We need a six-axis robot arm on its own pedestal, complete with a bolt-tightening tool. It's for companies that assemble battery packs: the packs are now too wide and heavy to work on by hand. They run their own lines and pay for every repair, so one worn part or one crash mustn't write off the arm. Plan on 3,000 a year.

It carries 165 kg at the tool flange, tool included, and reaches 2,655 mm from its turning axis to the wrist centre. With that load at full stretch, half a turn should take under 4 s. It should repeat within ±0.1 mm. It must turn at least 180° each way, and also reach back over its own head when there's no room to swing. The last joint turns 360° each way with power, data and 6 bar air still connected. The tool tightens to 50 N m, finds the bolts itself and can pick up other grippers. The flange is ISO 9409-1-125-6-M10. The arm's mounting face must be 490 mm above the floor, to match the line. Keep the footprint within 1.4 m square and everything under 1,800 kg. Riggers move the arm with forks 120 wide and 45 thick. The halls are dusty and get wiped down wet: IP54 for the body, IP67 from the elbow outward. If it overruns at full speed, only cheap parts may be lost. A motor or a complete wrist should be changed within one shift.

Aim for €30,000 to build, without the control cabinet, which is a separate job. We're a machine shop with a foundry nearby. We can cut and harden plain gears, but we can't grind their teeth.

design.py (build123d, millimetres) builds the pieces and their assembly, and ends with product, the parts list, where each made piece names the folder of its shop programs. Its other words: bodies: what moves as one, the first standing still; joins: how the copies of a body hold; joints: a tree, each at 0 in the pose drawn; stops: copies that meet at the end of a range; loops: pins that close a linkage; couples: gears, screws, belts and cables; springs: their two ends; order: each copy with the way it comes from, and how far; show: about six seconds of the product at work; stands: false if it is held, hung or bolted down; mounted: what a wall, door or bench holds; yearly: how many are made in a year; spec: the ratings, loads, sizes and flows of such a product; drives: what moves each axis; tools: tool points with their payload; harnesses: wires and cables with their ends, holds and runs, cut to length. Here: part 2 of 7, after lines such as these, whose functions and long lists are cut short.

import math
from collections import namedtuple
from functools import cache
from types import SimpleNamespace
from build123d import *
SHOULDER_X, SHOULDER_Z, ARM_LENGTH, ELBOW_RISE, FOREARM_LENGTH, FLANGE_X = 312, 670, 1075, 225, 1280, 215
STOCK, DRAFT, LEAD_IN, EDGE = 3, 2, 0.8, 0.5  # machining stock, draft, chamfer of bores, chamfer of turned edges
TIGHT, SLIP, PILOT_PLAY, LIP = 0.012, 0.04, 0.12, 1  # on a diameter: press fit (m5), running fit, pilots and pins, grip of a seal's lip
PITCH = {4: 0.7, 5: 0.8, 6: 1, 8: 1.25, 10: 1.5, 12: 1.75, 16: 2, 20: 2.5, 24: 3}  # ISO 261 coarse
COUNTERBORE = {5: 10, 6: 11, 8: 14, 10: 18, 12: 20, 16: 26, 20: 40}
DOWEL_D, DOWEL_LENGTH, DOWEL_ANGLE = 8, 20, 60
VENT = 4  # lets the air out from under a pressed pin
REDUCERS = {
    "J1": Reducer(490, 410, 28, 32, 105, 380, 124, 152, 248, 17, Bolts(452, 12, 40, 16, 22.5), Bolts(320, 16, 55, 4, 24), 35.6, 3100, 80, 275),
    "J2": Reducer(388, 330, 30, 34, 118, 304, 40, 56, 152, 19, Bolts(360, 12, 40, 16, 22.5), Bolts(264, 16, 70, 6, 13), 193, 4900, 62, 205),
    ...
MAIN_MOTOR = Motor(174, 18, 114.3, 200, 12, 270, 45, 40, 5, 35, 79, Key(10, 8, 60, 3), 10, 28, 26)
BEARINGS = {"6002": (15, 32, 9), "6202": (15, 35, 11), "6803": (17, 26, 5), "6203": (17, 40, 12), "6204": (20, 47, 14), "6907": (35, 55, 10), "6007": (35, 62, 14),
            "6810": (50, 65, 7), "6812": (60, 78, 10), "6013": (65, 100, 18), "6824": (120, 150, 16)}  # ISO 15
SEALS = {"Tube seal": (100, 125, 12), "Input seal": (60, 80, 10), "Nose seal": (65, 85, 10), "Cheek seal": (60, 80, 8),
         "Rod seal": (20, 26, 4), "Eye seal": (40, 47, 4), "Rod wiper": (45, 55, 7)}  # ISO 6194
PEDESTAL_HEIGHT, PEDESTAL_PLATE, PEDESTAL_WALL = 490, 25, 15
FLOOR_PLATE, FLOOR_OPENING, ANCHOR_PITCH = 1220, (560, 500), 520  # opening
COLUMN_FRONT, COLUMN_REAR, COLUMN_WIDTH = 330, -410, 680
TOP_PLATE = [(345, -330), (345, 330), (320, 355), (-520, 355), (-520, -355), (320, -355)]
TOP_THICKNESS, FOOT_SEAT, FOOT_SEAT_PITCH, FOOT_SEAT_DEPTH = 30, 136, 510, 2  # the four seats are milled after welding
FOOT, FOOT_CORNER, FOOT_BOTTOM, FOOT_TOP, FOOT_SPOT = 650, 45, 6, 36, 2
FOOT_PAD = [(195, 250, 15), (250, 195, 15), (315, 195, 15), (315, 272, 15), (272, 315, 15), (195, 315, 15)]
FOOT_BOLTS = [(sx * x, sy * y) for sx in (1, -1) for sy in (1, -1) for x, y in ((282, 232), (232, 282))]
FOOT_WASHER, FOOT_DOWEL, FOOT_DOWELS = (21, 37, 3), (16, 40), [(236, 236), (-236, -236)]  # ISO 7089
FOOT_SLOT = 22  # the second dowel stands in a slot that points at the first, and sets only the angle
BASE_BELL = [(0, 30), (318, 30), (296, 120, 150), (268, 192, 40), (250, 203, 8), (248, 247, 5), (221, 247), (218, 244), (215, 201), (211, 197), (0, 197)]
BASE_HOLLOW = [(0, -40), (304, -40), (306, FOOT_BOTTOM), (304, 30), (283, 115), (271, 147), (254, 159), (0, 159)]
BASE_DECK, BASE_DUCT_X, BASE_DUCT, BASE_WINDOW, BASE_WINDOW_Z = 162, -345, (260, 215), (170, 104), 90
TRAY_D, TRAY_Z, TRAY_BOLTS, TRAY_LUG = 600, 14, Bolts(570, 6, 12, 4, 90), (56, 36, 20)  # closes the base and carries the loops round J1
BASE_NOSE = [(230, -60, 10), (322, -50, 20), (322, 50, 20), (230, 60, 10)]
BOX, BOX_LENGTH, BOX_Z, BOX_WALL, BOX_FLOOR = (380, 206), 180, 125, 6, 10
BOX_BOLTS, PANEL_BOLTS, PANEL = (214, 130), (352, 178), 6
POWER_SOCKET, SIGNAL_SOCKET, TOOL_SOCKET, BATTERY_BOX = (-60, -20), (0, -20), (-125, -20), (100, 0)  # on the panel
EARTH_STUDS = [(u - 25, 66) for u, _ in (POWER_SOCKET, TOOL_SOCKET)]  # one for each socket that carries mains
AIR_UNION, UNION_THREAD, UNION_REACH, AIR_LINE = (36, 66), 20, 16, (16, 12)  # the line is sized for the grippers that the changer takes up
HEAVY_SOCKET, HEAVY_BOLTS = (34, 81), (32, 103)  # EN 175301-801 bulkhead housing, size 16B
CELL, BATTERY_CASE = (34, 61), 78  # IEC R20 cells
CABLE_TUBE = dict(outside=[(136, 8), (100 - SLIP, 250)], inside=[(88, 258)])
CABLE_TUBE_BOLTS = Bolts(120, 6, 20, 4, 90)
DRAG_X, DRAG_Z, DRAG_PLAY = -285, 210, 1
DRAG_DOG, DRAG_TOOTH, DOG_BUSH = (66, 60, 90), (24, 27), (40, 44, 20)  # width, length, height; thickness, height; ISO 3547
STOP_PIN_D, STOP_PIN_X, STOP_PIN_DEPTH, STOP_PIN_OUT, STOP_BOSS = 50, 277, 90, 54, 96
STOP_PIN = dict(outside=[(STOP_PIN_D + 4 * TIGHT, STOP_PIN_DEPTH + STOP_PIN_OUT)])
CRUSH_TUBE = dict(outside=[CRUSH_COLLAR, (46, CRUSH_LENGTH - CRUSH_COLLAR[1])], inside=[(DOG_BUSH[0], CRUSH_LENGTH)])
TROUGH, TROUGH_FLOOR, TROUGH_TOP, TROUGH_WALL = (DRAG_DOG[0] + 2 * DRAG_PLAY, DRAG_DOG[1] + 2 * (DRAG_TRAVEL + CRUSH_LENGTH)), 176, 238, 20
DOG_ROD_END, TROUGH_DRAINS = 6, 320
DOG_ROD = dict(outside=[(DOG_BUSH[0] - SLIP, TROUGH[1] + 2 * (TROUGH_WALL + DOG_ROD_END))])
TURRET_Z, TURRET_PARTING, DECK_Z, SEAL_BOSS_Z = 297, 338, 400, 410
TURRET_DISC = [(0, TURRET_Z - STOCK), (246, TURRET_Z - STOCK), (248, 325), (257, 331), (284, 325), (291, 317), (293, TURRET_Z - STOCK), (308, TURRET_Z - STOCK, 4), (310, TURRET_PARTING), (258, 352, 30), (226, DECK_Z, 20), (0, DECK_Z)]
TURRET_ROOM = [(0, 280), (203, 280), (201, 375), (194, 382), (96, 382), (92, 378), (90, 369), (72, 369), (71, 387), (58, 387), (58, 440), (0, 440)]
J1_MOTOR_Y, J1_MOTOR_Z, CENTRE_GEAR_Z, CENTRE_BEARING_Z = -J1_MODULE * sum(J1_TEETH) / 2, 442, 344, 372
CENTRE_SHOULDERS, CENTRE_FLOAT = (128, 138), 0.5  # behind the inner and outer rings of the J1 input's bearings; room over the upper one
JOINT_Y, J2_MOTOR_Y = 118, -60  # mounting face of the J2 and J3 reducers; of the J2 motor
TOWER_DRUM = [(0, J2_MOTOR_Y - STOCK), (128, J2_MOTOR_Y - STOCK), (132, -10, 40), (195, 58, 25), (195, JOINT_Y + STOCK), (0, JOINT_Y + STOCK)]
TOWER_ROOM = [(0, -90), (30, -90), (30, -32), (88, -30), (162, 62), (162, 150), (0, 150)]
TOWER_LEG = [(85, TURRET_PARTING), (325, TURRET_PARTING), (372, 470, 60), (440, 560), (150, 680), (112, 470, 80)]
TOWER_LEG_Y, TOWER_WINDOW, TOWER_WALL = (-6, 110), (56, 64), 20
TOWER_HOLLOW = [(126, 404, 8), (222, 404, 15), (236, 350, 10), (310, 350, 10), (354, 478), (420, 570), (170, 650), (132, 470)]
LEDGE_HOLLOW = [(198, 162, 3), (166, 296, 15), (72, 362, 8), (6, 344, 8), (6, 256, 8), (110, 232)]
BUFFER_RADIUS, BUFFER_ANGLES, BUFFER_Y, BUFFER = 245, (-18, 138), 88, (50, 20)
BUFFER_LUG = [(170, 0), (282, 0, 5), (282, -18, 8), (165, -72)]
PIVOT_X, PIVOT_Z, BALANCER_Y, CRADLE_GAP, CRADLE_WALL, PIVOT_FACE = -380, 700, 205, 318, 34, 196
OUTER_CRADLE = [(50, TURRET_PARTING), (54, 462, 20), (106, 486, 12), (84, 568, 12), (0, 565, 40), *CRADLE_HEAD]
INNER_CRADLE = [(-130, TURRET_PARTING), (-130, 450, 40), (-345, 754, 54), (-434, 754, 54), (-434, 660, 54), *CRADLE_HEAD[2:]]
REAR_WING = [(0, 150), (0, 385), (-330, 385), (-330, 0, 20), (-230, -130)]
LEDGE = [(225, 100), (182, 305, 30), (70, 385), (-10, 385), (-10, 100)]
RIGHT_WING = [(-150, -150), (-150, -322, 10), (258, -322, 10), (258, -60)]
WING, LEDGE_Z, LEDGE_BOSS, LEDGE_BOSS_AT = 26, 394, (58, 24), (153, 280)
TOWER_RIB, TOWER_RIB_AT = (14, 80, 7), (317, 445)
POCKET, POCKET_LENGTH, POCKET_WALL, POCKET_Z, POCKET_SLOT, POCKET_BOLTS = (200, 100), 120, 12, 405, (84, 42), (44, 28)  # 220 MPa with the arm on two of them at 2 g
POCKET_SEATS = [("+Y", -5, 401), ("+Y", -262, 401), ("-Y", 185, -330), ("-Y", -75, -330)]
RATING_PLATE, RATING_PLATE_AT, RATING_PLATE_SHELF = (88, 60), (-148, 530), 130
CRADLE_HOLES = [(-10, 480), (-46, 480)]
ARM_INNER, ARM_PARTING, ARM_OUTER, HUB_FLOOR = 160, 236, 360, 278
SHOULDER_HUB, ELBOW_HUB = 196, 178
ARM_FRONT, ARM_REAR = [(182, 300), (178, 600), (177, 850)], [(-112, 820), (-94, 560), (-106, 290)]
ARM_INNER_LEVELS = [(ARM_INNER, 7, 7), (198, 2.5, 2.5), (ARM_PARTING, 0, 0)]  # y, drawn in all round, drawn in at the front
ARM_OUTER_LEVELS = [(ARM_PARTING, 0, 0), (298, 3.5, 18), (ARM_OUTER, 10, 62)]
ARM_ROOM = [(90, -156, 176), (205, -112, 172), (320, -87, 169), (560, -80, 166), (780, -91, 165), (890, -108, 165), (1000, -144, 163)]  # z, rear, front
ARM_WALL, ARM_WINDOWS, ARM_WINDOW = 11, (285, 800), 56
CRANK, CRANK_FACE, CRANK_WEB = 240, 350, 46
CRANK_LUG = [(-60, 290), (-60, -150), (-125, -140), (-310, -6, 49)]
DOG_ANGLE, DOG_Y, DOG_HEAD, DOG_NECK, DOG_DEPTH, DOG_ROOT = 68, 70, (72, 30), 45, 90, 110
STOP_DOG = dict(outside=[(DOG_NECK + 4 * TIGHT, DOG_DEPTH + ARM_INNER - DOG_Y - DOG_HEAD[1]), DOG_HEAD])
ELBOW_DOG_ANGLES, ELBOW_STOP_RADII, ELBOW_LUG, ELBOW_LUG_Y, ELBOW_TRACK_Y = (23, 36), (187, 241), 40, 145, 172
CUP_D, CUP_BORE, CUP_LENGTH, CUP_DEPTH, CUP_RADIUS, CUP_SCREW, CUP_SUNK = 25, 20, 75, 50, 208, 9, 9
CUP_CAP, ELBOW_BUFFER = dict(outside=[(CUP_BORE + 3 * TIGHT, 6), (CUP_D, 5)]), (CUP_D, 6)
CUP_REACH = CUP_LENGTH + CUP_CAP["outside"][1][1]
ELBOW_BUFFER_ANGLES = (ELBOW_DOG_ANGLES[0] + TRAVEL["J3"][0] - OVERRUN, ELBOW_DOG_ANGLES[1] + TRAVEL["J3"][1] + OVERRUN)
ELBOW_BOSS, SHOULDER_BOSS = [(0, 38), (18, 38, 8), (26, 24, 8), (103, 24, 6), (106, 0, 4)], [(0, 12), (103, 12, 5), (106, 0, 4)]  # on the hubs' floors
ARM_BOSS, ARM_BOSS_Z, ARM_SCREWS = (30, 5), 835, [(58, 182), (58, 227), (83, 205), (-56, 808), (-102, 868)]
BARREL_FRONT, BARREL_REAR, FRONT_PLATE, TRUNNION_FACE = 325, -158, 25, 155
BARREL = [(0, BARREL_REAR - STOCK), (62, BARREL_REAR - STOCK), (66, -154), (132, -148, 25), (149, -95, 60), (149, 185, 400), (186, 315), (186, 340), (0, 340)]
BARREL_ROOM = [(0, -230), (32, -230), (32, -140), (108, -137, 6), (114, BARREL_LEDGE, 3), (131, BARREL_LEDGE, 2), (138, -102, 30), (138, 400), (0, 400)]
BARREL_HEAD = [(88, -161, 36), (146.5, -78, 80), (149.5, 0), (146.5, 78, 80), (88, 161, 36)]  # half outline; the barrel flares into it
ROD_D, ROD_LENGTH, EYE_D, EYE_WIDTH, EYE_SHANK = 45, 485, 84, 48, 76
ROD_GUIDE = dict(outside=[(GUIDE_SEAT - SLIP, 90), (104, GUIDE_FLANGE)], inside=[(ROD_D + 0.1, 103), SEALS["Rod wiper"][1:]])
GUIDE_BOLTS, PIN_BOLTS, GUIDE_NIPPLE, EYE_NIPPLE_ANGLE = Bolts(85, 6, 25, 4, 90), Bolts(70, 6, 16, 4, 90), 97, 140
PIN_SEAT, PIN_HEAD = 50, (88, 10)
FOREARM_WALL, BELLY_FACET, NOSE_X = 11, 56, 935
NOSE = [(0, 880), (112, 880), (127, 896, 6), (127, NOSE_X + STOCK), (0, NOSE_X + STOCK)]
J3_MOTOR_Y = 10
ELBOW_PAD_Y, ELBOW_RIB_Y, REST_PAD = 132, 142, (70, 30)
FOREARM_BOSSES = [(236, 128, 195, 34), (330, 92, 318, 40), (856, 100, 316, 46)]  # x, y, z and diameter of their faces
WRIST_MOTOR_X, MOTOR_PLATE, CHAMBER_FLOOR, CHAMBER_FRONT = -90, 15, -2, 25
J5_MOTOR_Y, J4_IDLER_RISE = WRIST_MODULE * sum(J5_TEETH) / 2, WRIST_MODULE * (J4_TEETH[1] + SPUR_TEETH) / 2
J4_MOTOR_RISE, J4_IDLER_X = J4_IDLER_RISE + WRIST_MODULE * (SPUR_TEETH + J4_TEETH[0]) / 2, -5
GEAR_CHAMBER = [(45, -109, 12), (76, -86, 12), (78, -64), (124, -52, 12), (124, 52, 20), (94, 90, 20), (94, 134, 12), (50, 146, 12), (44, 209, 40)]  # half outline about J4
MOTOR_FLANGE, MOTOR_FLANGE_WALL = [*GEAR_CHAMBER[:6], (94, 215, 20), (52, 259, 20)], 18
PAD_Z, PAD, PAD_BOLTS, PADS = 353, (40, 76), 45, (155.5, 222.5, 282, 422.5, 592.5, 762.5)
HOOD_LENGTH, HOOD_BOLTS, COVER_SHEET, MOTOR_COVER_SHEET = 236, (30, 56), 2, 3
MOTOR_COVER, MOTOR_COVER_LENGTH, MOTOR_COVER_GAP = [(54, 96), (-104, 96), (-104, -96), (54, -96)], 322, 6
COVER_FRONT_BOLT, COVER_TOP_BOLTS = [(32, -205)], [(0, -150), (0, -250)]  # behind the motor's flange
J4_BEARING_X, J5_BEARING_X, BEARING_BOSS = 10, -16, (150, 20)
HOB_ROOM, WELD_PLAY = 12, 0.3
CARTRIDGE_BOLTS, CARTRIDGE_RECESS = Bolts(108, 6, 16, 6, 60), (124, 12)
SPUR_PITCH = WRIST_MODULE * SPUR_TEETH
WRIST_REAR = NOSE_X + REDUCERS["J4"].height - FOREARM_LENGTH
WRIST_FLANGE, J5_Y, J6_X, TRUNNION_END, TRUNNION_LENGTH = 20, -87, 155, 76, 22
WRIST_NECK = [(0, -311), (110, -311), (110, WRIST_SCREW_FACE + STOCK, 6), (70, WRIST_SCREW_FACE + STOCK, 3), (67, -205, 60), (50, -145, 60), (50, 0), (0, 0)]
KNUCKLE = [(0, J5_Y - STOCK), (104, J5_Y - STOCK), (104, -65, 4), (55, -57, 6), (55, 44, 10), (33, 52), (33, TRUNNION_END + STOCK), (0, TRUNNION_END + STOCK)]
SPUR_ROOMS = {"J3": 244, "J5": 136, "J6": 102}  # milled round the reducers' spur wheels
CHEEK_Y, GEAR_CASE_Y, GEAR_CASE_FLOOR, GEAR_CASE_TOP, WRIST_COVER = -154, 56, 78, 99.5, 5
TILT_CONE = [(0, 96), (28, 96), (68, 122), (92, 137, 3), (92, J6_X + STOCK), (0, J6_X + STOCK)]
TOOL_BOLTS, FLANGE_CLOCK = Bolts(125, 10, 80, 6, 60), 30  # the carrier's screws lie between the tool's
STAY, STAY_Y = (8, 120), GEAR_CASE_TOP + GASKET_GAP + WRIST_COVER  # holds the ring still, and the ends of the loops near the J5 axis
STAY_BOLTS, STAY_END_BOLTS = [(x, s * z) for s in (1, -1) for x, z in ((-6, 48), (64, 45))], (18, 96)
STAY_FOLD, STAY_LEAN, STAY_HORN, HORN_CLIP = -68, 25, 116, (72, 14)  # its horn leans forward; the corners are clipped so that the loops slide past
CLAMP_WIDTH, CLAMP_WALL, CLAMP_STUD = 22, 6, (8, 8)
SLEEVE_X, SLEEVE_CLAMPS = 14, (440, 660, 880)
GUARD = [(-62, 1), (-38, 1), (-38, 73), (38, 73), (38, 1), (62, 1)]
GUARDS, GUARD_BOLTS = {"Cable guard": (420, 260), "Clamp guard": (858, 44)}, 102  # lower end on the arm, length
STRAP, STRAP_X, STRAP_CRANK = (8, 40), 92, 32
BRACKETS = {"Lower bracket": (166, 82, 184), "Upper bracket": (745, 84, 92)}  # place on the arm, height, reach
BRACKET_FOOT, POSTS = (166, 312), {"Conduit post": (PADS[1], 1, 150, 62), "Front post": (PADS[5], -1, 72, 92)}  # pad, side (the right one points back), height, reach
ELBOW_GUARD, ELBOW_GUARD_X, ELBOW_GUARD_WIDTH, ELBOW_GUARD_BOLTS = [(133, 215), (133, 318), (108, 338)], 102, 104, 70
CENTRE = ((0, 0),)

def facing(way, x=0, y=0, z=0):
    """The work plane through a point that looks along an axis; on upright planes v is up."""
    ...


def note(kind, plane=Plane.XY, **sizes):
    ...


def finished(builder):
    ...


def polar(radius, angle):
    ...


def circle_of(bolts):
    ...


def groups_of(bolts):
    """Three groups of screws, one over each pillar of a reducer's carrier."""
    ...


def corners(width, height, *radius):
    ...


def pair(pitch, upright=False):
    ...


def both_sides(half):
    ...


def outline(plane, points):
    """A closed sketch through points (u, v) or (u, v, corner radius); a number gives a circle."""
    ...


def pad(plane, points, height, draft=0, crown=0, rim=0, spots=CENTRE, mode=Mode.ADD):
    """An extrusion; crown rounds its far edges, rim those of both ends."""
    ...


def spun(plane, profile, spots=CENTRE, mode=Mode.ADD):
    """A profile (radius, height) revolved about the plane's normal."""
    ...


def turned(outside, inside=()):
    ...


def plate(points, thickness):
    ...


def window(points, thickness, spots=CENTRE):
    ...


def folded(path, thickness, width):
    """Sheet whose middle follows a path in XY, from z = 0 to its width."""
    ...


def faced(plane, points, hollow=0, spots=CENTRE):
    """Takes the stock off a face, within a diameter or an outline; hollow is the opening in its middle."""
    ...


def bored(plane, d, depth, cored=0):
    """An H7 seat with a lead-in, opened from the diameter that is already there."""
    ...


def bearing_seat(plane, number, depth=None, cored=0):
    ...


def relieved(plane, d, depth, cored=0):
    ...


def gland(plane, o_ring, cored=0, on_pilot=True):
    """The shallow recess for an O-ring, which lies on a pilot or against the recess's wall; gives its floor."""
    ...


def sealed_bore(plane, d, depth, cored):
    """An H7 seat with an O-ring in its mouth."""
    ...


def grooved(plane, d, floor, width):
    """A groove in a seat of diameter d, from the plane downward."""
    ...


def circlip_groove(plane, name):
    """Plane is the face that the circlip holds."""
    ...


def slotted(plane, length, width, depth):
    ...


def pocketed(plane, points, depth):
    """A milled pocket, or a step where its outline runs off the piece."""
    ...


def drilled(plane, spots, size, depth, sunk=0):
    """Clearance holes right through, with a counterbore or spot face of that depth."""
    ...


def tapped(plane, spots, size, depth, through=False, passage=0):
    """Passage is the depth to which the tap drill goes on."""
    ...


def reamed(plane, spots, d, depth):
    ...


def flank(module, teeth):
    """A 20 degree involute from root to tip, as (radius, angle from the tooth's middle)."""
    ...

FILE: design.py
def toothed(module, teeth, start, end):
    points, root = flank(module, teeth)
    step = 360 / teeth
    foot, tip = points[0][1], points[-1]
    tooth = [Edge.make_spline([Vector(polar(r, side * a)) for r, a in points]) for side in (1, -1)]
    tooth += [Edge.make_line(polar(root, side * foot), polar(points[0][0], side * foot)) for side in (1, -1) if points[0][0] > root]
    tooth += [Edge.make_line(polar(tip[0], side * tip[1]), (tip[0] + 1, 0)) for side in (1, -1)]
    tooth += [Edge.make_three_point_arc(polar(root, foot), polar(root, step / 2), polar(root, step - foot))]
    gaps = Face(Wire.make_circle(tip[0] + 3), [Wire([edge.rotate(Axis.Z, k * step) for k in range(teeth) for edge in tooth])])
    extrude(Pos(0, 0, start) * gaps, end - start, dir=(0, 0, 1), mode=Mode.SUBTRACT)
    note("teeth", module=module, teeth=teeth, start=start, end=end)


def splined_shaft(spline, start, neck):
    """The teeth from start, and a neck for the hob's run-out from neck."""
    module, teeth, length, _ = spline
    grooved(Plane.XY.offset(neck + HOB_ROOM), module * (teeth + 2), math.floor(module * (teeth - 2.5)), HOB_ROOM)
    toothed(module, teeth, start, start + length)


def splined_bore(spline, start, end):
    (foot, _, middle, _, (tip, tip_angle)), _ = flank(spline.module, spline.teeth)
    side = [(r, angle + math.degrees(SLIP / r)) for r, angle in (foot, middle, (tip + spline.module / 4, tip_angle))]
    points = [polar(r, k * 360 / spline.teeth + angle) for k in range(spline.teeth) for r, angle in [(r, -a) for r, a in side] + side[::-1]]
    pad(Plane.XY.offset(start), points, end - start, mode=Mode.SUBTRACT)
    note("splined", points=points, start=start, end=end)


def dowel_spot(reducer):
    return [polar(reducer.out_bolts.circle / 2, DOWEL_ANGLE)]


def grip_of(reducer):
    return reducer.flange - reducer.case_bolts.size - 1


def case_seat(plane, reducer, face, cored):
    """Face, H7 pilot and tapped ring for a reducer's case."""
    bolts = reducer.case_bolts
    faced(plane, face, reducer.pilot - 12)
    sealed_bore(plane, reducer.pilot, reducer.spigot + 1, cored)
    tapped(plane, circle_of(bolts), bolts.size, bolts.length - grip_of(reducer) + 2 * PITCH[bolts.size])


def spur_room(axis, cored, play=1):
    reducer = REDUCERS[axis]
    relieved(SEATS[axis].offset(-reducer.spigot - 1), SPUR_ROOMS[axis], reducer.spur + play, cored)


def carrier_seat(plane, reducer, wall, cored, sunk=1):
    """H7 recess, gland, dowel hole and spot-faced ring for a reducer's carrier; plane is the case's mounting face."""
    face = plane.offset(reducer.height)
    inward = Plane(face.origin, x_dir=face.x_dir, z_dir=-face.z_dir)
    bored(inward.offset(5), reducer.carrier, 5, cored)
    gland(inward, reducer.o_ring, cored, on_pilot=False)
    reamed(inward, [(u, -v) for u, v in dowel_spot(reducer)], DOWEL_D, DOWEL_LENGTH / 2 + 1)
    drilled(face.offset(wall + sunk), groups_of(reducer.out_bolts), reducer.out_bolts.size, wall + sunk, sunk)


def motor_bolts(motor):
    return [polar(motor.circle / 2, angle) for angle in (45, 135, 225, 315)]


def motor_seat(plane, face, sealed=True):
    """Face, pilot, seat for a lip seal or else an O-ring, and tapped holes for a main motor, which draws out with its gear on."""
    faced(plane, face, 50)
    (bored if sealed else sealed_bore)(plane, MAIN_MOTOR.pilot, 6, 58)
    if sealed:
        bore, outside, width = SEALS["Input seal"]
        bored(plane.offset(-6), outside, width, 58)
        relieved(plane.offset(-6 - width), bore + 6, 16, 58)
    tapped(plane, motor_bolts(MAIN_MOTOR), MAIN_MOTOR.screw, 21)


# ---------------------------------------------------------------- work planes that several pieces share
SEATS = {"J1": facing("-Z", z=TURRET_Z),
         "J2": facing("+Y", SHOULDER_X, JOINT_Y, SHOULDER_Z),
         "J3": facing("+Y", y=JOINT_Y),
         "J4": facing("+X", NOSE_X, 0, ELBOW_RISE),
         "J5": facing("-Y", y=J5_Y),
         "J6": facing("+X", J6_X)}  # on the link that holds the case
CARRIER_SEATS = {"J1": SEATS["J1"],
                 "J2": Plane(facing("+Y", y=JOINT_Y).location * Rot(Z=-70)),
                 "J3": Plane(facing("+Y", 0, JOINT_Y, ARM_LENGTH).location * Rot(Z=20)),
                 "J4": facing("+X", NOSE_X - FOREARM_LENGTH),
                 "J5": Plane(SEATS["J5"].location * Rot(Z=180)),
                 "J6": Plane(facing("+X", J6_X - FLANGE_X).location * Rot(Z=FLANGE_CLOCK))}  # the same faces, on the link that holds the carrier
BUFFER_SEATS = [Plane(facing("-Y", SHOULDER_X, BUFFER_Y, SHOULDER_Z).location * Rot(Z=angle) * Rot(X=flip) * Pos(0, -BUFFER[1])) for angle, flip in zip(BUFFER_ANGLES, (0, 180))]
BUFFER_FACES = [Plane(seat.location * Pos(BUFFER_RADIUS, 0) * Rot(X=-90)) for seat in BUFFER_SEATS]
PIVOT_FACES = [facing(way, PIVOT_X, BALANCER_Y + side * PIVOT_FACE, PIVOT_Z) for way, side in (("+Y", 1), ("-Y", -1))]
POCKET_FACES = [facing(way, x, y, POCKET_Z) for way, x, y in POCKET_SEATS]
CRADLE_FACE = facing("+Y", RATING_PLATE_AT[0], BALANCER_Y + CRADLE_GAP / 2 + CRADLE_WALL, RATING_PLATE_AT[1])
TUBE_SEAL_SEAT = facing("-Z", z=CENTRE_BEARING_Z + BEARINGS["6824"][2])
DUCT_FACE = facing("-X", BASE_DUCT_X, 0, BOX_Z)
TROUGH_RIM, STOP_PIN_SEAT = facing("+Z", DRAG_X, 0, TROUGH_TOP), facing("-Z", STOP_PIN_X, 0, TURRET_Z)
TROUGH_ENDS = [facing(way, DRAG_X, 0, DRAG_Z).offset(TROUGH[1] / 2 + TROUGH_WALL) for way in ("+Y", "-Y")]
DRAG_DOG_ENDS = [facing(way).offset(DRAG_DOG[1] / 2) for way in ("+Y", "-Y")]
DOG_SEAT = Plane(facing("-Y", y=ARM_INNER).location * Pos(*polar(BUFFER_RADIUS, DOG_ANGLE)))
CUP_SEATS = [Plane(facing("-Y", 0, ELBOW_LUG_Y + CUP_D, ARM_LENGTH).location * Rot(Z=angle) * Pos(CUP_RADIUS, 0) * Rot(Z=turn) * Pos(-CUP_REACH - ELBOW_BUFFER[1], 0))
             for angle, turn in zip(ELBOW_BUFFER_ANGLES, (90, -90))]  # under each cup's tail, with u toward the dog
CUP_TAILS = [Plane(seat.location * facing("+X", z=CUP_D / 2).location) for seat in CUP_SEATS]
EYE_NIPPLE, GUIDE_NIPPLE_SEAT = Plane(Rot(Z=EYE_NIPPLE_ANGLE) * facing("+X", EYE_D / 2).location), facing("-Y", 0, -ROD_GUIDE["outside"][1][0] / 2, GUIDE_NIPPLE)
CARTRIDGE_SEAT, GEAR_CASE_SEAT = facing("-X", WRIST_REAR + CARTRIDGE_RECESS[1]), facing("+Y", 2 * SPUR_PITCH, GEAR_CASE_Y)
ARM_FACE = facing("+Y", y=ARM_OUTER)
CRANK_SEAT = facing("+Y", -CRANK, CRANK_FACE)
CHAMBER_FACE = facing("-X", WRIST_MOTOR_X + MOTOR_PLATE, 0, ELBOW_RISE)
RETAINER_SEAT = facing("-X", J4_BEARING_X, 0, ELBOW_RISE)
IDLER_SEAT = facing("-X", J4_IDLER_X, 0, ELBOW_RISE + J4_IDLER_RISE)
ELBOW_GUARD_FACE = facing("+Y", ELBOW_GUARD_X + ELBOW_GUARD_WIDTH / 2, ELBOW_PAD_Y, ELBOW_GUARD[0][1] + 50)
PAD_FACE = facing("+Z", z=PAD_Z)
FLANGE_FRONT = facing("+X", CHAMBER_FACE.origin.X + MOTOR_FLANGE_WALL, 0, ELBOW_RISE)
COVER_SEATS = [(facing("-X", MOTOR_COVER[1][0] + MOTOR_COVER_SHEET / 2), COVER_FRONT_BOLT), (facing("+Y", y=MOTOR_COVER[1][1] - MOTOR_COVER_SHEET / 2), COVER_TOP_BOLTS)]  # on a main motor
BOSS_FACES = [facing("+Y", *at) for *at, _ in FOREARM_BOSSES]
HORN = Plane(Pos(STAY_FOLD, STAY_Y + STAY[0] / 2) * Rot(Z=-STAY_LEAN) * facing("+X").location)  # through the middle of its thickness, with u up the horn
STAY_END = facing("+Y", FLANGE_X + STAY_END_BOLTS[0], STAY_Y)
CHEEK_FACE = facing("+Y", y=J5_Y - REDUCERS["J5"].height)
WRIST_MOTOR_SPOTS = [(0, J4_MOTOR_RISE), (-J5_MOTOR_Y, 0), (J5_MOTOR_Y, 0)]  # J4, J5, J6, seen from behind
CHAMBER_TOP = ELBOW_RISE + GEAR_CHAMBER[-1][1]
# inlet and outlet of each gear chamber: link, face, length of the passage
GREASE_PORTS = {"J1": [("turret", facing("+Z", x, y, DECK_Z), 30) for x, y in ((-150, -70), (150, -100))],
                "J2": [("lower arm", facing("+Y", 0, HUB_FLOOR + SHOULDER_BOSS[0][1], 60), 30), ("turret", facing("-Y", SHOULDER_X, J2_MOTOR_Y, SHOULDER_Z - 110), 66)],
                "J3": [("lower arm", facing("+Y", 0, HUB_FLOOR + 24, ARM_LENGTH + 62), 30), ("forearm", facing("-Y", 0, J3_MOTOR_Y - STOCK, -108), 42)],
                "wrist drive": [("forearm", facing("+Y", -20, GEAR_CHAMBER[4][0], ELBOW_RISE), 30), ("forearm", facing("+X", CHAMBER_FRONT, 0, ELBOW_RISE + J4_MOTOR_RISE), 34)],
                "J4": [("forearm", facing("-Y", 908, -NOSE[2][0], ELBOW_RISE), 46), ("forearm", facing("-Z", 908, 0, ELBOW_RISE - NOSE[2][0]), 46)],
                "wrist": [("tilt", facing("-Y", y=CHEEK_Y), 30), ("wrist", facing("-Z", z=-KNUCKLE[3][0]), 30)],
                "J6": [("gear case", facing("+Z", 15, 88, 60), 36), ("tilt", facing("+Y", 144.5, TILT_CONE[3][0]), 44)]}
# zero marks: a reamed hole on each side of a joint; a gauge with two pins enters both only at that axis's zero
ZERO_HOLE = (6, 7)
ZERO_MARKS = {"J1": [("base", facing("+X", 250, 0, 225)), ("turret", facing("+X", STOP_PIN_X + STOP_BOSS / 2, 0, 322))],
              "J2": [("turret", facing("+X", SHOULDER_X + 195, 100, SHOULDER_Z)), ("lower arm", facing("+X", SHOULDER_HUB - 1, 215))],
              "J3": [("lower arm", facing("-X", 1 - ELBOW_HUB, 215, ARM_LENGTH)), ("forearm", facing("-X", -181.5, 100))],
              "J4": [("forearm", facing("+Z", 920, 0, ELBOW_RISE + NOSE[2][0])), ("wrist", facing("+Z", -259, 0, WRIST_NECK[1][0]))],
              "J5": [("wrist", facing("+Z", 0, -78, KNUCKLE[1][0])), ("tilt", facing("+Z", 0, -128, 103))],
              "J6": [("tilt", facing("-Z", 147, 0, -TILT_CONE[3][0])), ("tool flange", facing("-Y", 0, -80, 13))]}
# spare equipment holes: link, face; the first four have a screw in them
PAD_HOLES = [("forearm", facing("+Y", 170, ELBOW_PAD_Y, 156)), ("forearm", facing("+Y", 145, ELBOW_PAD_Y, 190)), *[("turret", facing("+Y", x, CRADLE_FACE.origin.Y, z)) for x, z in CRADLE_HOLES],
             ("lower arm", facing("+Y", STRAP_X, ARM_OUTER + ARM_BOSS[1], ARM_BOSS_Z))]
# clamp: kind, link, the face that it stands on, and the cable's way as an angle on that face
HOLDS = {
    "base": ("Trunk clamp", "base", facing("+Z", -325, 0, BASE_WINDOW_Z - BASE_WINDOW[1] / 2), 0),
    "horn": ("Branch clamp", "turret", facing("-X", 56, 14, 535), 90),
    "J2 motor": ("Motor clamp", "turret", facing("-Y", 160, TOWER_LEG_Y[0], 515), 90),
    "deck": ("Sleeve clamp", "turret", facing("+Z", 80, 186, DECK_Z), 72),
    "deck dress": ("Conduit clamp", "turret", facing("+Z", 14, 204, DECK_Z), 72),
    **{f"arm {k + 1}": ("Sleeve clamp", "lower arm", facing("+Y", SLEEVE_X, ARM_OUTER, z), 90) for k, z in enumerate(SLEEVE_CLAMPS)},
    "elbow": ("Sleeve clamp", "forearm", facing("+Z", PADS[0], 0, PAD_Z), -90),
    "left": ("Motor clamp", "forearm", facing("+Y", -40, GEAR_CHAMBER[5][0], ELBOW_RISE + 112), 0),
    "right": ("Lead clamp", "forearm", facing("-Y", -40, -GEAR_CHAMBER[5][0], ELBOW_RISE + 112), 0),
    "J3 motor": ("Motor clamp", "forearm", facing("-Y", -5, -GEAR_CHAMBER[4][0], ELBOW_RISE), 50),
    "nose": ("Loop clamp", "forearm", Plane(Pos(916, 0, ELBOW_RISE) * Rot(X=-45) * Pos(0, 0, NOSE[2][0])), 40),
    "crown": ("Tall conduit clamp", "forearm", facing("+Z", -30, 0, CHAMBER_TOP + 6), -40),
}


def zero_marks(link):
    for owner, plane in sum(ZERO_MARKS.values(), []):
        if owner == link:
            reamed(plane, CENTRE, *ZERO_HOLE)


def fittings(link):
    """The holes for a link's cable clamps, grease plugs, equipment and zero marks."""
    for _, owner, plane, _ in HOLDS.values():
        if owner == link:
            tapped(plane, CENTRE, CLAMP_STUD[0], CLAMP_STUD[1] + 2)
    for owner, plane, passage in sum(GREASE_PORTS.values(), []):
        if owner == link:
            tapped(plane, CENTRE, 10, passage - 3 if passage < 35 else 26, passage=passage)
    for owner, plane in PAD_HOLES:
        if owner == link:
            tapped(plane, CENTRE, 10, 27)
    zero_marks(link)


# ================================================================ pedestal and base
ANCHORS = [(u * ANCHOR_PITCH, v * ANCHOR_PITCH) for u in (-1, 0, 1) for v in (-1, 0, 1) if u or v]
COLUMN_HEIGHT, COLUMN_X = PEDESTAL_HEIGHT - PEDESTAL_PLATE - TOP_THICKNESS + FOOT_SEAT_DEPTH, (COLUMN_FRONT + COLUMN_REAR) / 2
COLUMN_Z = PEDESTAL_PLATE + COLUMN_HEIGHT / 2 - PEDESTAL_HEIGHT


def make_floor_plate():
    with BuildPart() as part:
        plate(corners(FLOOR_PLATE, FLOOR_PLATE, 30), PEDESTAL_PLATE)
        window(corners(*FLOOR_OPENING, 50), PEDESTAL_PLATE, [(COLUMN_X, 0)])
        drilled(Plane.XY.offset(PEDESTAL_PLATE), ANCHORS, 24, PEDESTAL_PLATE)
    return finished(part)


def make_pedestal_side():
    with BuildPart() as part:
        plate(corners(COLUMN_FRONT - COLUMN_REAR, COLUMN_HEIGHT), PEDESTAL_WALL)
    return finished(part)


def make_pedestal_end():
    with BuildPart() as part:
        plate(corners(COLUMN_WIDTH - 2 * PEDESTAL_WALL, COLUMN_HEIGHT), PEDESTAL_WALL)
    return finished(part)


def foot_seats(plane, dowels, dowel_depth):
    faced(plane, corners(FOOT_SEAT, FOOT_SEAT, 12), spots=corners(FOOT_SEAT_PITCH, FOOT_SEAT_PITCH))
    reamed(plane, [(u, v * plane.z_dir.Z) for u, v in dowels], FOOT_DOWEL[0], dowel_depth)


def make_pedestal_top():
    seats = Plane.XY.offset(TOP_THICKNESS - FOOT_SEAT_DEPTH)
    with BuildPart() as part:
        plate(TOP_PLATE, TOP_THICKNESS)
        window(FLOOR_OPENING[1], TOP_THICKNESS)
        foot_seats(seats, FOOT_DOWELS, seats.origin.Z)
        tapped(seats, FOOT_BOLTS, 20, seats.origin.Z, through=True)
    return finished(part)


@cache
def base_casting():
    edge, cut = FOOT / 2, FOOT / 2 - FOOT_CORNER
    duct = -BASE_DUCT_X + STOCK - 228
    with BuildPart() as part:
        pad(Plane.XY.offset(FOOT_BOTTOM), both_sides([(cut, -edge, 20), (edge, -cut, 20), (edge, cut, 20), (cut, edge, 20)]), FOOT_TOP - FOOT_BOTTOM, DRAFT, crown=6)
        spun(Plane.XY, BASE_BELL)
        pad(Plane.XY.offset(30), BASE_NOSE, 125, 4, crown=6)
        pad(facing("+Z", -228 - duct / 2, 0, FOOT_BOTTOM), corners(duct, BASE_DUCT[0], 10), BASE_DUCT[1], crown=8)
        pad(TROUGH_RIM, corners(TROUGH[0] + 2 * TROUGH_WALL, TROUGH[1] + 2 * (TROUGH_WALL + STOCK), 10), BASE_DECK - STOCK - TROUGH_TOP, rim=4)
        pad(TROUGH_RIM, corners(TROUGH[0] - 2 * STOCK, TROUGH[1] - 2 * STOCK, 10), TROUGH_FLOOR + STOCK - TROUGH_TOP, DRAFT, mode=Mode.SUBTRACT)
        for angle in (0, 90, 180, 270):
            pad(Plane(facing("-Z", z=FOOT_BOTTOM).location * Rot(Z=angle)), FOOT_PAD, FOOT_BOTTOM + STOCK, DRAFT)
        spun(Plane.XY, [(0, 182), (122, 182), (138, 200), (0, 200)], mode=Mode.SUBTRACT)  # relief under the carrier
    return part.part


@cache
def base_room():
    with BuildPart() as part:
        spun(Plane.XY, BASE_HOLLOW)
        pad(facing("-X", -230, 0, BASE_WINDOW_Z), corners(*BASE_WINDOW, 20), 170)
        pad(facing("-X", -250, 0, 100), corners(BASE_DUCT[0] - 36, 110, 20), 66, rim=8)
        pad(Plane.XY.offset(120), 94, 110)
        for k in range(TRAY_BOLTS.count):
            pad(Plane(facing("+Z", z=TRAY_Z).location * Rot(Z=(k + 0.5) * TRAY_BOLTS.step)), corners(*TRAY_LUG[:2], 12), TRAY_LUG[2], crown=4, spots=[(TRAY_D / 2, 0)], mode=Mode.SUBTRACT)
    return part.part


def make_base():
    casting, room = base_casting(), base_room()
    deck, reducer, rear = facing("-Z", z=BASE_DECK), REDUCERS["J1"], sorted(FOOT_BOLTS)[:2]
    with BuildPart() as part:
        add(casting)
        add(room, mode=Mode.SUBTRACT)
        foot_seats(facing("-Z"), FOOT_DOWELS[:1], FOOT_DOWEL[1] / 2 + 1)
        slotted(Plane(FOOT_DOWELS[1], x_dir=FOOT_DOWELS[0], z_dir=(0, 0, -1)), FOOT_SLOT, FOOT_DOWEL[0] + SLIP, FOOT_DOWEL[1] / 2 + 1)
        faced(deck, 360, 90)
        carrier_seat(CARRIER_SEATS["J1"], reducer, TURRET_Z - reducer.height - BASE_DECK - 1, 258)
        sealed_bore(deck, 100.1, 21, 94)
        tapped(deck, circle_of(CABLE_TUBE_BOLTS), CABLE_TUBE_BOLTS.size, 14)
        tapped(facing("-Z", z=TRAY_Z), circle_of(TRAY_BOLTS), TRAY_BOLTS.size, 12)
        drilled(Plane.XY.offset(FOOT_TOP), [spot for spot in FOOT_BOLTS if spot not in rear], 20, FOOT_TOP, sunk=FOOT_SPOT)
        drilled(Plane.XY.offset(FOOT_TOP - FOOT_SPOT), rear, 20, FOOT_TOP - FOOT_SPOT)
        for x, y in rear:  # the trough is in the spindle's way, so these two seats are milled from behind
            pocketed(facing("-X", -FOOT / 2, y, FOOT_TOP - FOOT_SPOT + 12), corners(COUNTERBORE[20] + 22, 24, 11), FOOT / 2 + x + COUNTERBORE[20] / 2)
        faced(facing("-X", BASE_DUCT_X, 0, FOOT_BOTTOM + BASE_DUCT[1] / 2), corners(BASE_DUCT[0] + 12, BASE_DUCT[1] + 12, 12))
        tapped(DUCT_FACE, corners(*BOX_BOLTS), 8, 18)
        floor = HOLDS["base"][2].origin
        tapped(facing("-Z", floor.X, 0, FOOT_BOTTOM), CENTRE, CLAMP_STUD[0], floor.Z - FOOT_BOTTOM, through=True)
        pocketed(TROUGH_RIM, corners(*TROUGH, 10.5), TROUGH_TOP - TROUGH_FLOOR)
        drilled(facing("+Z", DRAG_X, 0, TROUGH_FLOOR), pair(TROUGH_DRAINS, True), 10, TROUGH_FLOOR - BASE_DECK + STOCK)
        for face in TROUGH_ENDS:
            faced(face, 62)
            bored(face, DOG_BUSH[0], TROUGH_WALL + 1)
        zero_marks("base")
    return finished(part)


def make_base_tray():
    with BuildPart() as part:
        plate(TRAY_D, COVER_SHEET)
        drilled(Plane.XY.offset(COVER_SHEET), circle_of(TRAY_BOLTS), TRAY_BOLTS.size, COVER_SHEET)
    return finished(part)


def turned_piece(blank):
    with BuildPart() as part:
        turned(**blank)
    return finished(part)


def make_drag_dog():
    """Its tooth is flat, so the pin always pushes it along the rod; the trough's walls keep it upright."""
    (width, length, height), (thickness, tall) = DRAG_DOG, DRAG_TOOTH
    top = Plane.XY.offset(TROUGH_FLOOR + DRAG_PLAY + height - DRAG_Z)
    with BuildPart() as part:
        pad(top, corners(width, length), -height)
        for _, v in pair(thickness + length / 2, True):
            pocketed(Plane(top.location * Pos(0, v)), corners(width + 24, length / 2, 11), tall)
        bored(DRAG_DOG_ENDS[0], DOG_BUSH[1], length + 1)
    return finished(part)


def make_dog_rod():
    with BuildPart() as part:
        turned(**DOG_ROD)
        for end in (facing("-Z"), Plane.XY.offset(length_of(DOG_ROD))):
            circlip_groove(end.offset(-DOG_ROD_END), "Dog rod circlip")
    return finished(part)


def make_crush_tube():
    return turned_piece(CRUSH_TUBE)


def make_stop_pin():
    return turned_piece(STOP_PIN)


@cache
def connector_box_casting():
    rim = facing("-Z", z=BOX_LENGTH + STOCK)
    u, v, boss = BOX[0] / 2 - BOX_WALL, BOX[1] / 2 - BOX_WALL, 28
    room = both_sides([(u - boss, -v, 12), (u, boss - v, 12), (u, v - boss, 12), (u - boss, v, 12)])
    with BuildPart() as part:
        pad(rim, corners(*BOX, 20), BOX_LENGTH + 2 * STOCK, 1.2, crown=12)
        pad(rim, room, BOX_LENGTH + STOCK - BOX_FLOOR, 1.2, mode=Mode.SUBTRACT)
        pad(facing("-Z", 0, BASE_WINDOW_Z - BOX_Z + 8, BOX_FLOOR), corners(BASE_WINDOW[0], BASE_WINDOW[1] + 10, 20), BOX_FLOOR + STOCK, DRAFT, mode=Mode.SUBTRACT)
    return part.part


def make_connector_box():
    casting = connector_box_casting()
    with BuildPart() as part:
        add(casting)
        faced(facing("-Z"), corners(BOX[0] + 6, BOX[1] + 6, 12))
        faced(Plane.XY.offset(BOX_LENGTH), corners(BOX[0] + 30, BOX[1] + 30, 12), 150)
        drilled(facing("-Z"), corners(*BOX_BOLTS), 8, BOX_FLOOR)
        tapped(Plane.XY.offset(BOX_LENGTH), corners(*PANEL_BOLTS), 6, 16)
    return finished(part)


SOCKET_BOLTS = [(u + du, v + dv) for u, v in (POWER_SOCKET, SIGNAL_SOCKET, TOOL_SOCKET) for du, dv in corners(*HEAVY_BOLTS)]
BATTERY_BOLTS = [(BATTERY_BOX[0], BATTERY_BOX[1] + dv) for _, dv in pair(BATTERY_CASE + 16, True)]


def make_connector_panel():
    top = Plane.XY.offset(PANEL)
    with BuildPart() as part:
        plate(corners(*BOX, 20), PANEL)
        window(corners(HEAVY_SOCKET[0] + 1, HEAVY_SOCKET[1] + 1, 2), PANEL, [POWER_SOCKET, SIGNAL_SOCKET, TOOL_SOCKET])
        window(corners(BATTERY_CASE + 1, BATTERY_CASE + 1, 4), PANEL, [BATTERY_BOX])
        drilled(top, corners(*PANEL_BOLTS), 6, PANEL)
        tapped(top, SOCKET_BOLTS + BATTERY_BOLTS, 4, PANEL, through=True)
        tapped(top, EARTH_STUDS, 6, PANEL, through=True)
        tapped(top, [AIR_UNION], UNION_THREAD, PANEL, through=True)
    return finished(part)


def make_cable_tube():
    with BuildPart() as part:
        turned(**CABLE_TUBE)
        drilled(facing("-Z"), circle_of(CABLE_TUBE_BOLTS), CABLE_TUBE_BOLTS.size, CABLE_TUBE["outside"][0][1])
    return finished(part)


# ================================================================ turret
def stop_boss(mode=Mode.ADD):
    """Solid iron round the stop pin, up into the tower's foot."""
    r, top = STOP_BOSS / 2, STOP_PIN_DEPTH + 16
    spun(-STOP_PIN_SEAT, [(0, -STOCK), (r - 1.5, -STOCK), (r, TURRET_PARTING - TURRET_Z), (r - 2.5, top, 12), (0, top)], mode=mode)

@cache
def turret_casting():
    parting = Plane.XY.offset(TURRET_PARTING)
    with BuildPart() as part:
        spun(Plane.XY, TURRET_DISC)
        pad(parting, REAR_WING, WING, DRAFT, crown=5)
        pad(parting, RIGHT_WING, WING, DRAFT, crown=5)
        pad(parting, LEDGE, LEDGE_Z - TURRET_PARTING, 4, crown=10)
        pad(facing("+Z", *LEDGE_BOSS_AT, LEDGE_Z - LEDGE_BOSS[1] / 2), *LEDGE_BOSS, 10, crown=5)
        pad(parting, corners(192, 192, 25), J1_MOTOR_Z + STOCK - TURRET_PARTING, DRAFT, spots=[(0, J1_MOTOR_Y - 4)])
        pad(parting, 160, SEAL_BOSS_Z - TURRET_PARTING, DRAFT)
        stop_boss()
        # the shoulder tower with its two buffer lugs
        pad(facing("-Y", y=TOWER_LEG_Y[1]), TOWER_LEG, TOWER_LEG_Y[1] - TOWER_LEG_Y[0], rim=14)
        spun(facing("+Y", SHOULDER_X, 0, SHOULDER_Z), TOWER_DRUM)
        pad(facing("+Y", TOWER_RIB_AT[0], TOWER_LEG_Y[1], TOWER_RIB_AT[1]), corners(*TOWER_RIB[:2], 5), TOWER_RIB[2], DRAFT, crown=3)
        for seat in BUFFER_SEATS:
            pad(seat.offset(-26), BUFFER_LUG, 52, rim=4)
        pad(HOLDS["horn"][2].offset(-85), 34, 85, 3, crown=3)
        # the balancer's cradle
        pad(facing("-Y", y=BALANCER_Y + CRADLE_GAP / 2 + CRADLE_WALL), OUTER_CRADLE, CRADLE_WALL, rim=7)
        pad(facing("-Y", y=BALANCER_Y - CRADLE_GAP / 2), INNER_CRADLE, CRADLE_WALL, rim=7)
        for face in PIVOT_FACES:
            pad(face.offset(-12), PIN_HEAD[0] + 2, 12 + STOCK)
        for face in POCKET_FACES:
            pad(face.offset(-28), corners(POCKET_LENGTH - 10, 116, 10), 28 + STOCK, spots=[(0, -6)])
    return part.part


@cache
def turret_room():
    with BuildPart() as part:
        pad(facing("-Y", y=TOWER_LEG_Y[1] - TOWER_WALL), TOWER_HOLLOW, TOWER_LEG_Y[1] - TOWER_LEG_Y[0] - 2 * TOWER_WALL)
        spun(facing("+Y", SHOULDER_X, 0, SHOULDER_Z), [(0, 0), (136, 0), (180, 55), (192, 100), (0, 100)], mode=Mode.SUBTRACT)
        stop_boss(Mode.SUBTRACT)
        pad(STOP_PIN_SEAT.offset(STOCK - STOP_PIN_DEPTH), STOP_PIN_D - 8, 2 * STOP_PIN_DEPTH)
        spun(Plane.XY, TURRET_ROOM)
        for height in (38, -50):
            pad(Plane.XY.offset(TURRET_PARTING), LEDGE_HOLLOW, height, DRAFT)
        pad(facing("+Z", 0, J1_MOTOR_Y, 370), 74, 100)
        pad(facing("+Z", 0, J1_MOTOR_Y - 10, 362), corners(150, 136, 20), 46, rim=6)
        spun(facing("+Y", SHOULDER_X, 0, SHOULDER_Z), TOWER_ROOM)
        pad(facing("+X", 135, sum(TOWER_LEG_Y) / 2, 436), corners(*TOWER_WINDOW, 16), 290)
    return part.part


def make_turret():
    casting, room = turret_casting(), turret_room()
    with BuildPart() as part:
        add(casting)
        add(room, mode=Mode.SUBTRACT)
        faced(SEATS["J1"], 622, 590)
        case_seat(SEATS["J1"], REDUCERS["J1"], 498, 396)
        faced(STOP_PIN_SEAT, STOP_BOSS + 4)
        bored(STOP_PIN_SEAT, STOP_PIN_D, STOP_PIN_DEPTH)
        drilled(facing("-Y", STOP_PIN_X, -STOP_BOSS / 2, TURRET_Z + STOP_PIN_DEPTH - VENT), CENTRE, VENT, (STOP_BOSS - STOP_PIN_D) / 2 + 1)
        faced(facing("-Z", z=CENTRE_BEARING_Z), 190, 140)
        bearing_seat(facing("-Z", z=CENTRE_BEARING_Z), "6824", BEARINGS["6824"][2] + CENTRE_FLOAT, 114)
        motor_seat(facing("+Z", 0, J1_MOTOR_Y, J1_MOTOR_Z), corners(204, 204, 12), sealed=False)
        relieved(TUBE_SEAL_SEAT, CENTRE_SHOULDERS[1], 2, 114)
        bored(TUBE_SEAL_SEAT.offset(-2), *SEALS["Tube seal"][1:], 114)
        case_seat(SEATS["J2"], REDUCERS["J2"], 398, 320)
        motor_seat(facing("-Y", SHOULDER_X, J2_MOTOR_Y, SHOULDER_Z), 266)
        for face in PIVOT_FACES:
            faced(face, PIN_HEAD[0] + 8)
            bored(face, PIN_SEAT, CRADLE_WALL + 4)
            tapped(face, circle_of(PIN_BOLTS), PIN_BOLTS.size, 15)
        for face in POCKET_FACES:
            faced(face, corners(POCKET_LENGTH, 140, 11))
            tapped(face, corners(*POCKET_BOLTS), 12, 20)
        for face in BUFFER_FACES:
            tapped(face, CENTRE, 10, 15)
        tapped(CRADLE_FACE, pair(RATING_PLATE[0] - 16), 4, 10)
        fittings("turret")
    return finished(part)


def make_fork_pocket():
    width, height = POCKET
    end = facing("+X", -POCKET_LENGTH / 2, 0, width / 2)
    with BuildPart() as part:
        pad(end, corners(height, width, 2 * POCKET_WALL), POCKET_LENGTH)
        pad(end, corners(height - 2 * POCKET_WALL, width - 2 * POCKET_WALL, POCKET_WALL), POCKET_LENGTH, mode=Mode.SUBTRACT)
        slotted(Plane.XY.offset(width), *POCKET_SLOT, POCKET_WALL + 1)
        drilled(facing("-Z"), corners(*POCKET_BOLTS), 12, POCKET_WALL)
    return finished(part)


def make_rating_plate():
    (width, height), middle = RATING_PLATE, COVER_SHEET / 2
    with BuildPart() as part:
        folded([(middle, -height / 2), (middle, height / 2), (RATING_PLATE_SHELF, height / 2)], COVER_SHEET, width)
        drilled(facing("+X", COVER_SHEET, 0, width / 2), pair(width - 16, True), 4, COVER_SHEET)
    return finished(part)


def make_motor_cover():
    with BuildPart() as part:
        folded(MOTOR_COVER, MOTOR_COVER_SHEET, MOTOR_COVER_LENGTH)
        for seat, spots in COVER_SEATS:
            drilled(seat.offset(MOTOR_COVER_SHEET), [(u, v + MOTOR_COVER_LENGTH + MOTOR_COVER_GAP) for u, v in spots], 8, MOTOR_COVER_SHEET)
    return finished(part)


def make_motor_cover_end():
    (back, side), (front, _) = MOTOR_COVER[:2]
    with BuildPart() as part:
        plate([(back, side), (front, side, 6), (front, -side, 6), (back, -side)], MOTOR_COVER_SHEET)
    return finished(part)


# ================================================================ lower arm
def arm_outline(y, inset, front):
    """The arm seen along its joints' axes: two hubs, a nearly straight front and a hollow back."""
    shift = (front - inset) / 2
    low, high = SHOULDER_HUB - inset - shift, ELBOW_HUB - inset - shift
    with BuildSketch(facing("-Y", y=y)) as sketch:
        with BuildLine():
            foot = EllipticalCenterArc((-shift, 0), low, low + shift, start_angle=150, arc_size=210)
            head = EllipticalCenterArc((-shift, ARM_LENGTH), high, high + shift, start_angle=0, arc_size=200)
            Spline(foot @ 1, *[(x - front, z) for x, z in ARM_FRONT], head @ 0, tangents=(foot % 1, head % 0))
            Spline(head @ 1, *[(x + inset, z) for x, z in ARM_REAR], foot @ 0, tangents=(head % 1, foot % 0))
        make_face()
    return sketch.sketch


@cache
def lower_arm_casting():
    with BuildPart() as part:
        loft([arm_outline(*level) for level in ARM_INNER_LEVELS])
        loft([arm_outline(*level) for level in ARM_OUTER_LEVELS])
        pad(facing("+Y", y=CRANK_FACE - 3 - CRANK_WEB), [(-x, *rest) for x, *rest in CRANK_LUG], CRANK_WEB, 1.5, crown=8)
        pad(facing("+Y", -CRANK, ARM_PARTING), PIN_HEAD[0] + 5, CRANK_FACE + STOCK - ARM_PARTING, 1.2)
        pad(facing("+Y", STRAP_X, ARM_OUTER, ARM_BOSS_Z), *ARM_BOSS, 5, crown=2)
        near, far = ELBOW_STOP_RADII
        spun(facing("+Y", z=ARM_LENGTH), [(near - 8, 150), (far + 12, 150), (far + 6, ELBOW_TRACK_Y, 3), (near - 5, ELBOW_TRACK_Y, 3)], mode=Mode.SUBTRACT)
        for reach, y in ((STOCK + 2, ELBOW_LUG_Y), (CUP_LENGTH - CUP_DEPTH, ELBOW_LUG_Y + CUP_D - STOCK)):  # the lug between the cups, and the shelves under their tails
            half = [(reach, ELBOW_LUG / 2), (reach, -ELBOW_LUG / 2), (-ELBOW_LUG / 2, -CUP_D / 2)]
            ends = [seat.from_local_coords((u, side * v)) for seat, side in zip(CUP_SEATS, (1, -1)) for u, v in half[::side]]
            pad(facing("-Y", y=ARM_PARTING), [(p.X, p.Z, 5) for p in ends], ARM_PARTING - y, DRAFT)
        for z, axis, recess in ((0, "J2", 154), (ARM_LENGTH, "J3", 146)):
            nose = REDUCERS[axis].pilot / 2
            spun(facing("+Y", z=z), [(0, 150), (nose + 7, 150), (nose + 4, ARM_PARTING - 5, 3), (0, ARM_PARTING - 5)], mode=Mode.SUBTRACT)
            floor = [(r, HUB_FLOOR + h, *rest) for r, h, *rest in (ELBOW_BOSS if z else SHOULDER_BOSS)]
            spun(facing("+Y", z=z), [*floor, (recess, HUB_FLOOR, 6), (recess + 5, 370), (0, 370)], mode=Mode.SUBTRACT)
    return part.part


@cache
def lower_arm_room():
    inner, outer = ARM_INNER + ARM_WALL, ARM_OUTER - ARM_WALL - 5
    with BuildPart() as part:
        loft([outline(Plane.XY.offset(z), [(rear + 3, inner, 14), (front - 4, inner, 14), (front, 265, 60), (front - 48, outer, 14), (rear + 6, outer, 14)]) for z, rear, front in ARM_ROOM], ruled=True)
        for z, hub in ((0, SHOULDER_HUB), (ARM_LENGTH, ELBOW_HUB)):
            spun(facing("+Y", z=z), [(0, ARM_INNER), (hub - 8, ARM_INNER), (hub - 16, ARM_OUTER), (0, ARM_OUTER)], mode=Mode.SUBTRACT)
        pad(facing("-Y", y=ARM_INNER), DOG_ROOT, -DOG_DEPTH - ARM_WALL, spots=[polar(BUFFER_RADIUS - 10, DOG_ANGLE)], mode=Mode.SUBTRACT)
        pad(DOG_SEAT.offset(40), DOG_NECK - 10, -DOG_DEPTH - 60)
        pad(facing("+Y", 0, ARM_INNER, ARM_LENGTH), 2 * (ELBOW_STOP_RADII[1] + 24), ELBOW_TRACK_Y + 18 - ARM_INNER, mode=Mode.SUBTRACT)
        pad(facing("-Y", y=ARM_OUTER + 50), ARM_WINDOW, ARM_OUTER - ARM_INNER + 100, spots=[(SLEEVE_X, z) for z in ARM_WINDOWS])
        pad(CRANK_SEAT.offset(35), PIN_SEAT - 10, ARM_PARTING - CRANK_FACE - 70)
        for z, floor in ((0, HUB_FLOOR - 10), (ARM_LENGTH, HUB_FLOOR + 2)):  # grease chambers
            spun(facing("+Y", z=z), [(0, 190), (94, 190), (96, ARM_PARTING - 4), (88, floor, 8), (0, floor)])
    return part.part


def guard_bolts(name):
    length = GUARDS[name][1]
    return [(u, z) for u, _ in pair(GUARD_BOLTS) for z in ((20, length - 20) if length > 60 else (length / 2,))]


GUARD_SPOTS = [(u - SLEEVE_X, GUARDS[name][0] + z) for name in GUARDS for u, z in guard_bolts(name)]


def make_lower_arm():
    casting, room = lower_arm_casting(), lower_arm_room()
    with BuildPart() as part:
        add(casting)
        add(room, mode=Mode.SUBTRACT)
        for axis in ("J2", "J3"):
            carrier_seat(CARRIER_SEATS[axis], REDUCERS[axis], HUB_FLOOR - ARM_PARTING - 1, 180)
        faced(CRANK_SEAT, PIN_HEAD[0] + 8)
        bored(CRANK_SEAT, PIN_SEAT, 58, PIN_SEAT - 12)
        bored(facing("-Y", -CRANK, ARM_PARTING), PIN_SEAT, 58, PIN_SEAT - 12)
        tapped(CRANK_SEAT, circle_of(PIN_BOLTS), PIN_BOLTS.size, 15)
        bored(DOG_SEAT, DOG_NECK, DOG_DEPTH, DOG_NECK - 12)
        for seat in CUP_SEATS:
            pocketed(Plane(seat.location * Pos(ELBOW_LUG / 2, 0, CUP_D)), corners(ELBOW_LUG, ELBOW_LUG + 22, 11), CUP_D)
            tapped(seat, [(CUP_SCREW, 0)], 6, 12)
        tapped(ARM_FACE, GUARD_SPOTS + ARM_SCREWS, 6, 11)
        tapped(ARM_FACE, [(-STRAP_X, z) for z in (*BRACKET_FOOT, BRACKETS["Upper bracket"][0])], 10, 20)
        fittings("lower arm")
    return finished(part)


def make_stop_dog():
    return turned_piece(STOP_DOG)


def make_crush_cup():
    with BuildPart() as part:
        pad(Plane.XY, CUP_D, CUP_LENGTH)
        reamed(Plane.XY.offset(CUP_LENGTH), CENTRE, CUP_BORE, CUP_DEPTH)
        drilled(facing("+Y", 0, CUP_D / 2, CUP_SCREW), CENTRE, 6, CUP_D, CUP_SUNK)
    return finished(part)


def make_cup_cap():
    return turned_piece(CUP_CAP)


def guard(name):
    with BuildPart() as part:
        folded(GUARD, COVER_SHEET, GUARDS[name][1])
        drilled(facing("+Y", y=COVER_SHEET), guard_bolts(name), 6, COVER_SHEET)
    return finished(part)


def make_cable_guard():
    return guard("Cable guard")


def make_clamp_guard():
    return guard("Clamp guard")


def stand_off(height, reach):
    """A cranked strap: screwed down at the origin, with a conduit clamp's thread at its far end."""
    thickness, width = STRAP
    low, high = thickness / 2, height - thickness / 2
    with BuildPart() as part:
        folded([(width / 2, low), (-STRAP_CRANK, low), (-STRAP_CRANK, high), (-reach - width / 2, high)], thickness, width)
        drilled(facing("+Y", 0, thickness, width / 2), CENTRE, 10, thickness)
        tapped(facing("+Y", -reach, height, width / 2), CENTRE, CLAMP_STUD[0], thickness, through=True)
    return finished(part)


def make_lower_bracket():
    return stand_off(*BRACKETS["Lower bracket"][1:])


def make_upper_bracket():
    return stand_off(*BRACKETS["Upper bracket"][1:])


def make_conduit_post():
    return stand_off(*POSTS["Conduit post"][2:])


def make_front_post():
    return stand_off(*POSTS["Front post"][2:])


def make_bracket_foot():
    (thickness, width), pitch = STRAP, BRACKET_FOOT[1] - BRACKET_FOOT[0]
    with BuildPart() as part:
        plate(corners(width, pitch + width, 4), thickness)
        drilled(Plane.XY.offset(thickness), pair(pitch, True), 10, thickness)
    return finished(part)


# ================================================================ balancer
@cache
def balancer_barrel_casting():
    with BuildPart() as part:
        spun(facing("+X"), BARREL)
        pad(facing("-X", BARREL_FRONT + STOCK), both_sides(BARREL_HEAD), BARREL_FRONT - BARREL_REAR + 3 * STOCK, mode=Mode.INTERSECT)
        pad(facing("+Y", y=-TRUNNION_FACE - STOCK), 84, 2 * (TRUNNION_FACE + STOCK))
    return part.part


@cache
def balancer_barrel_room():
    with BuildPart() as part:
        spun(facing("+X"), BARREL_ROOM)
    return part.part
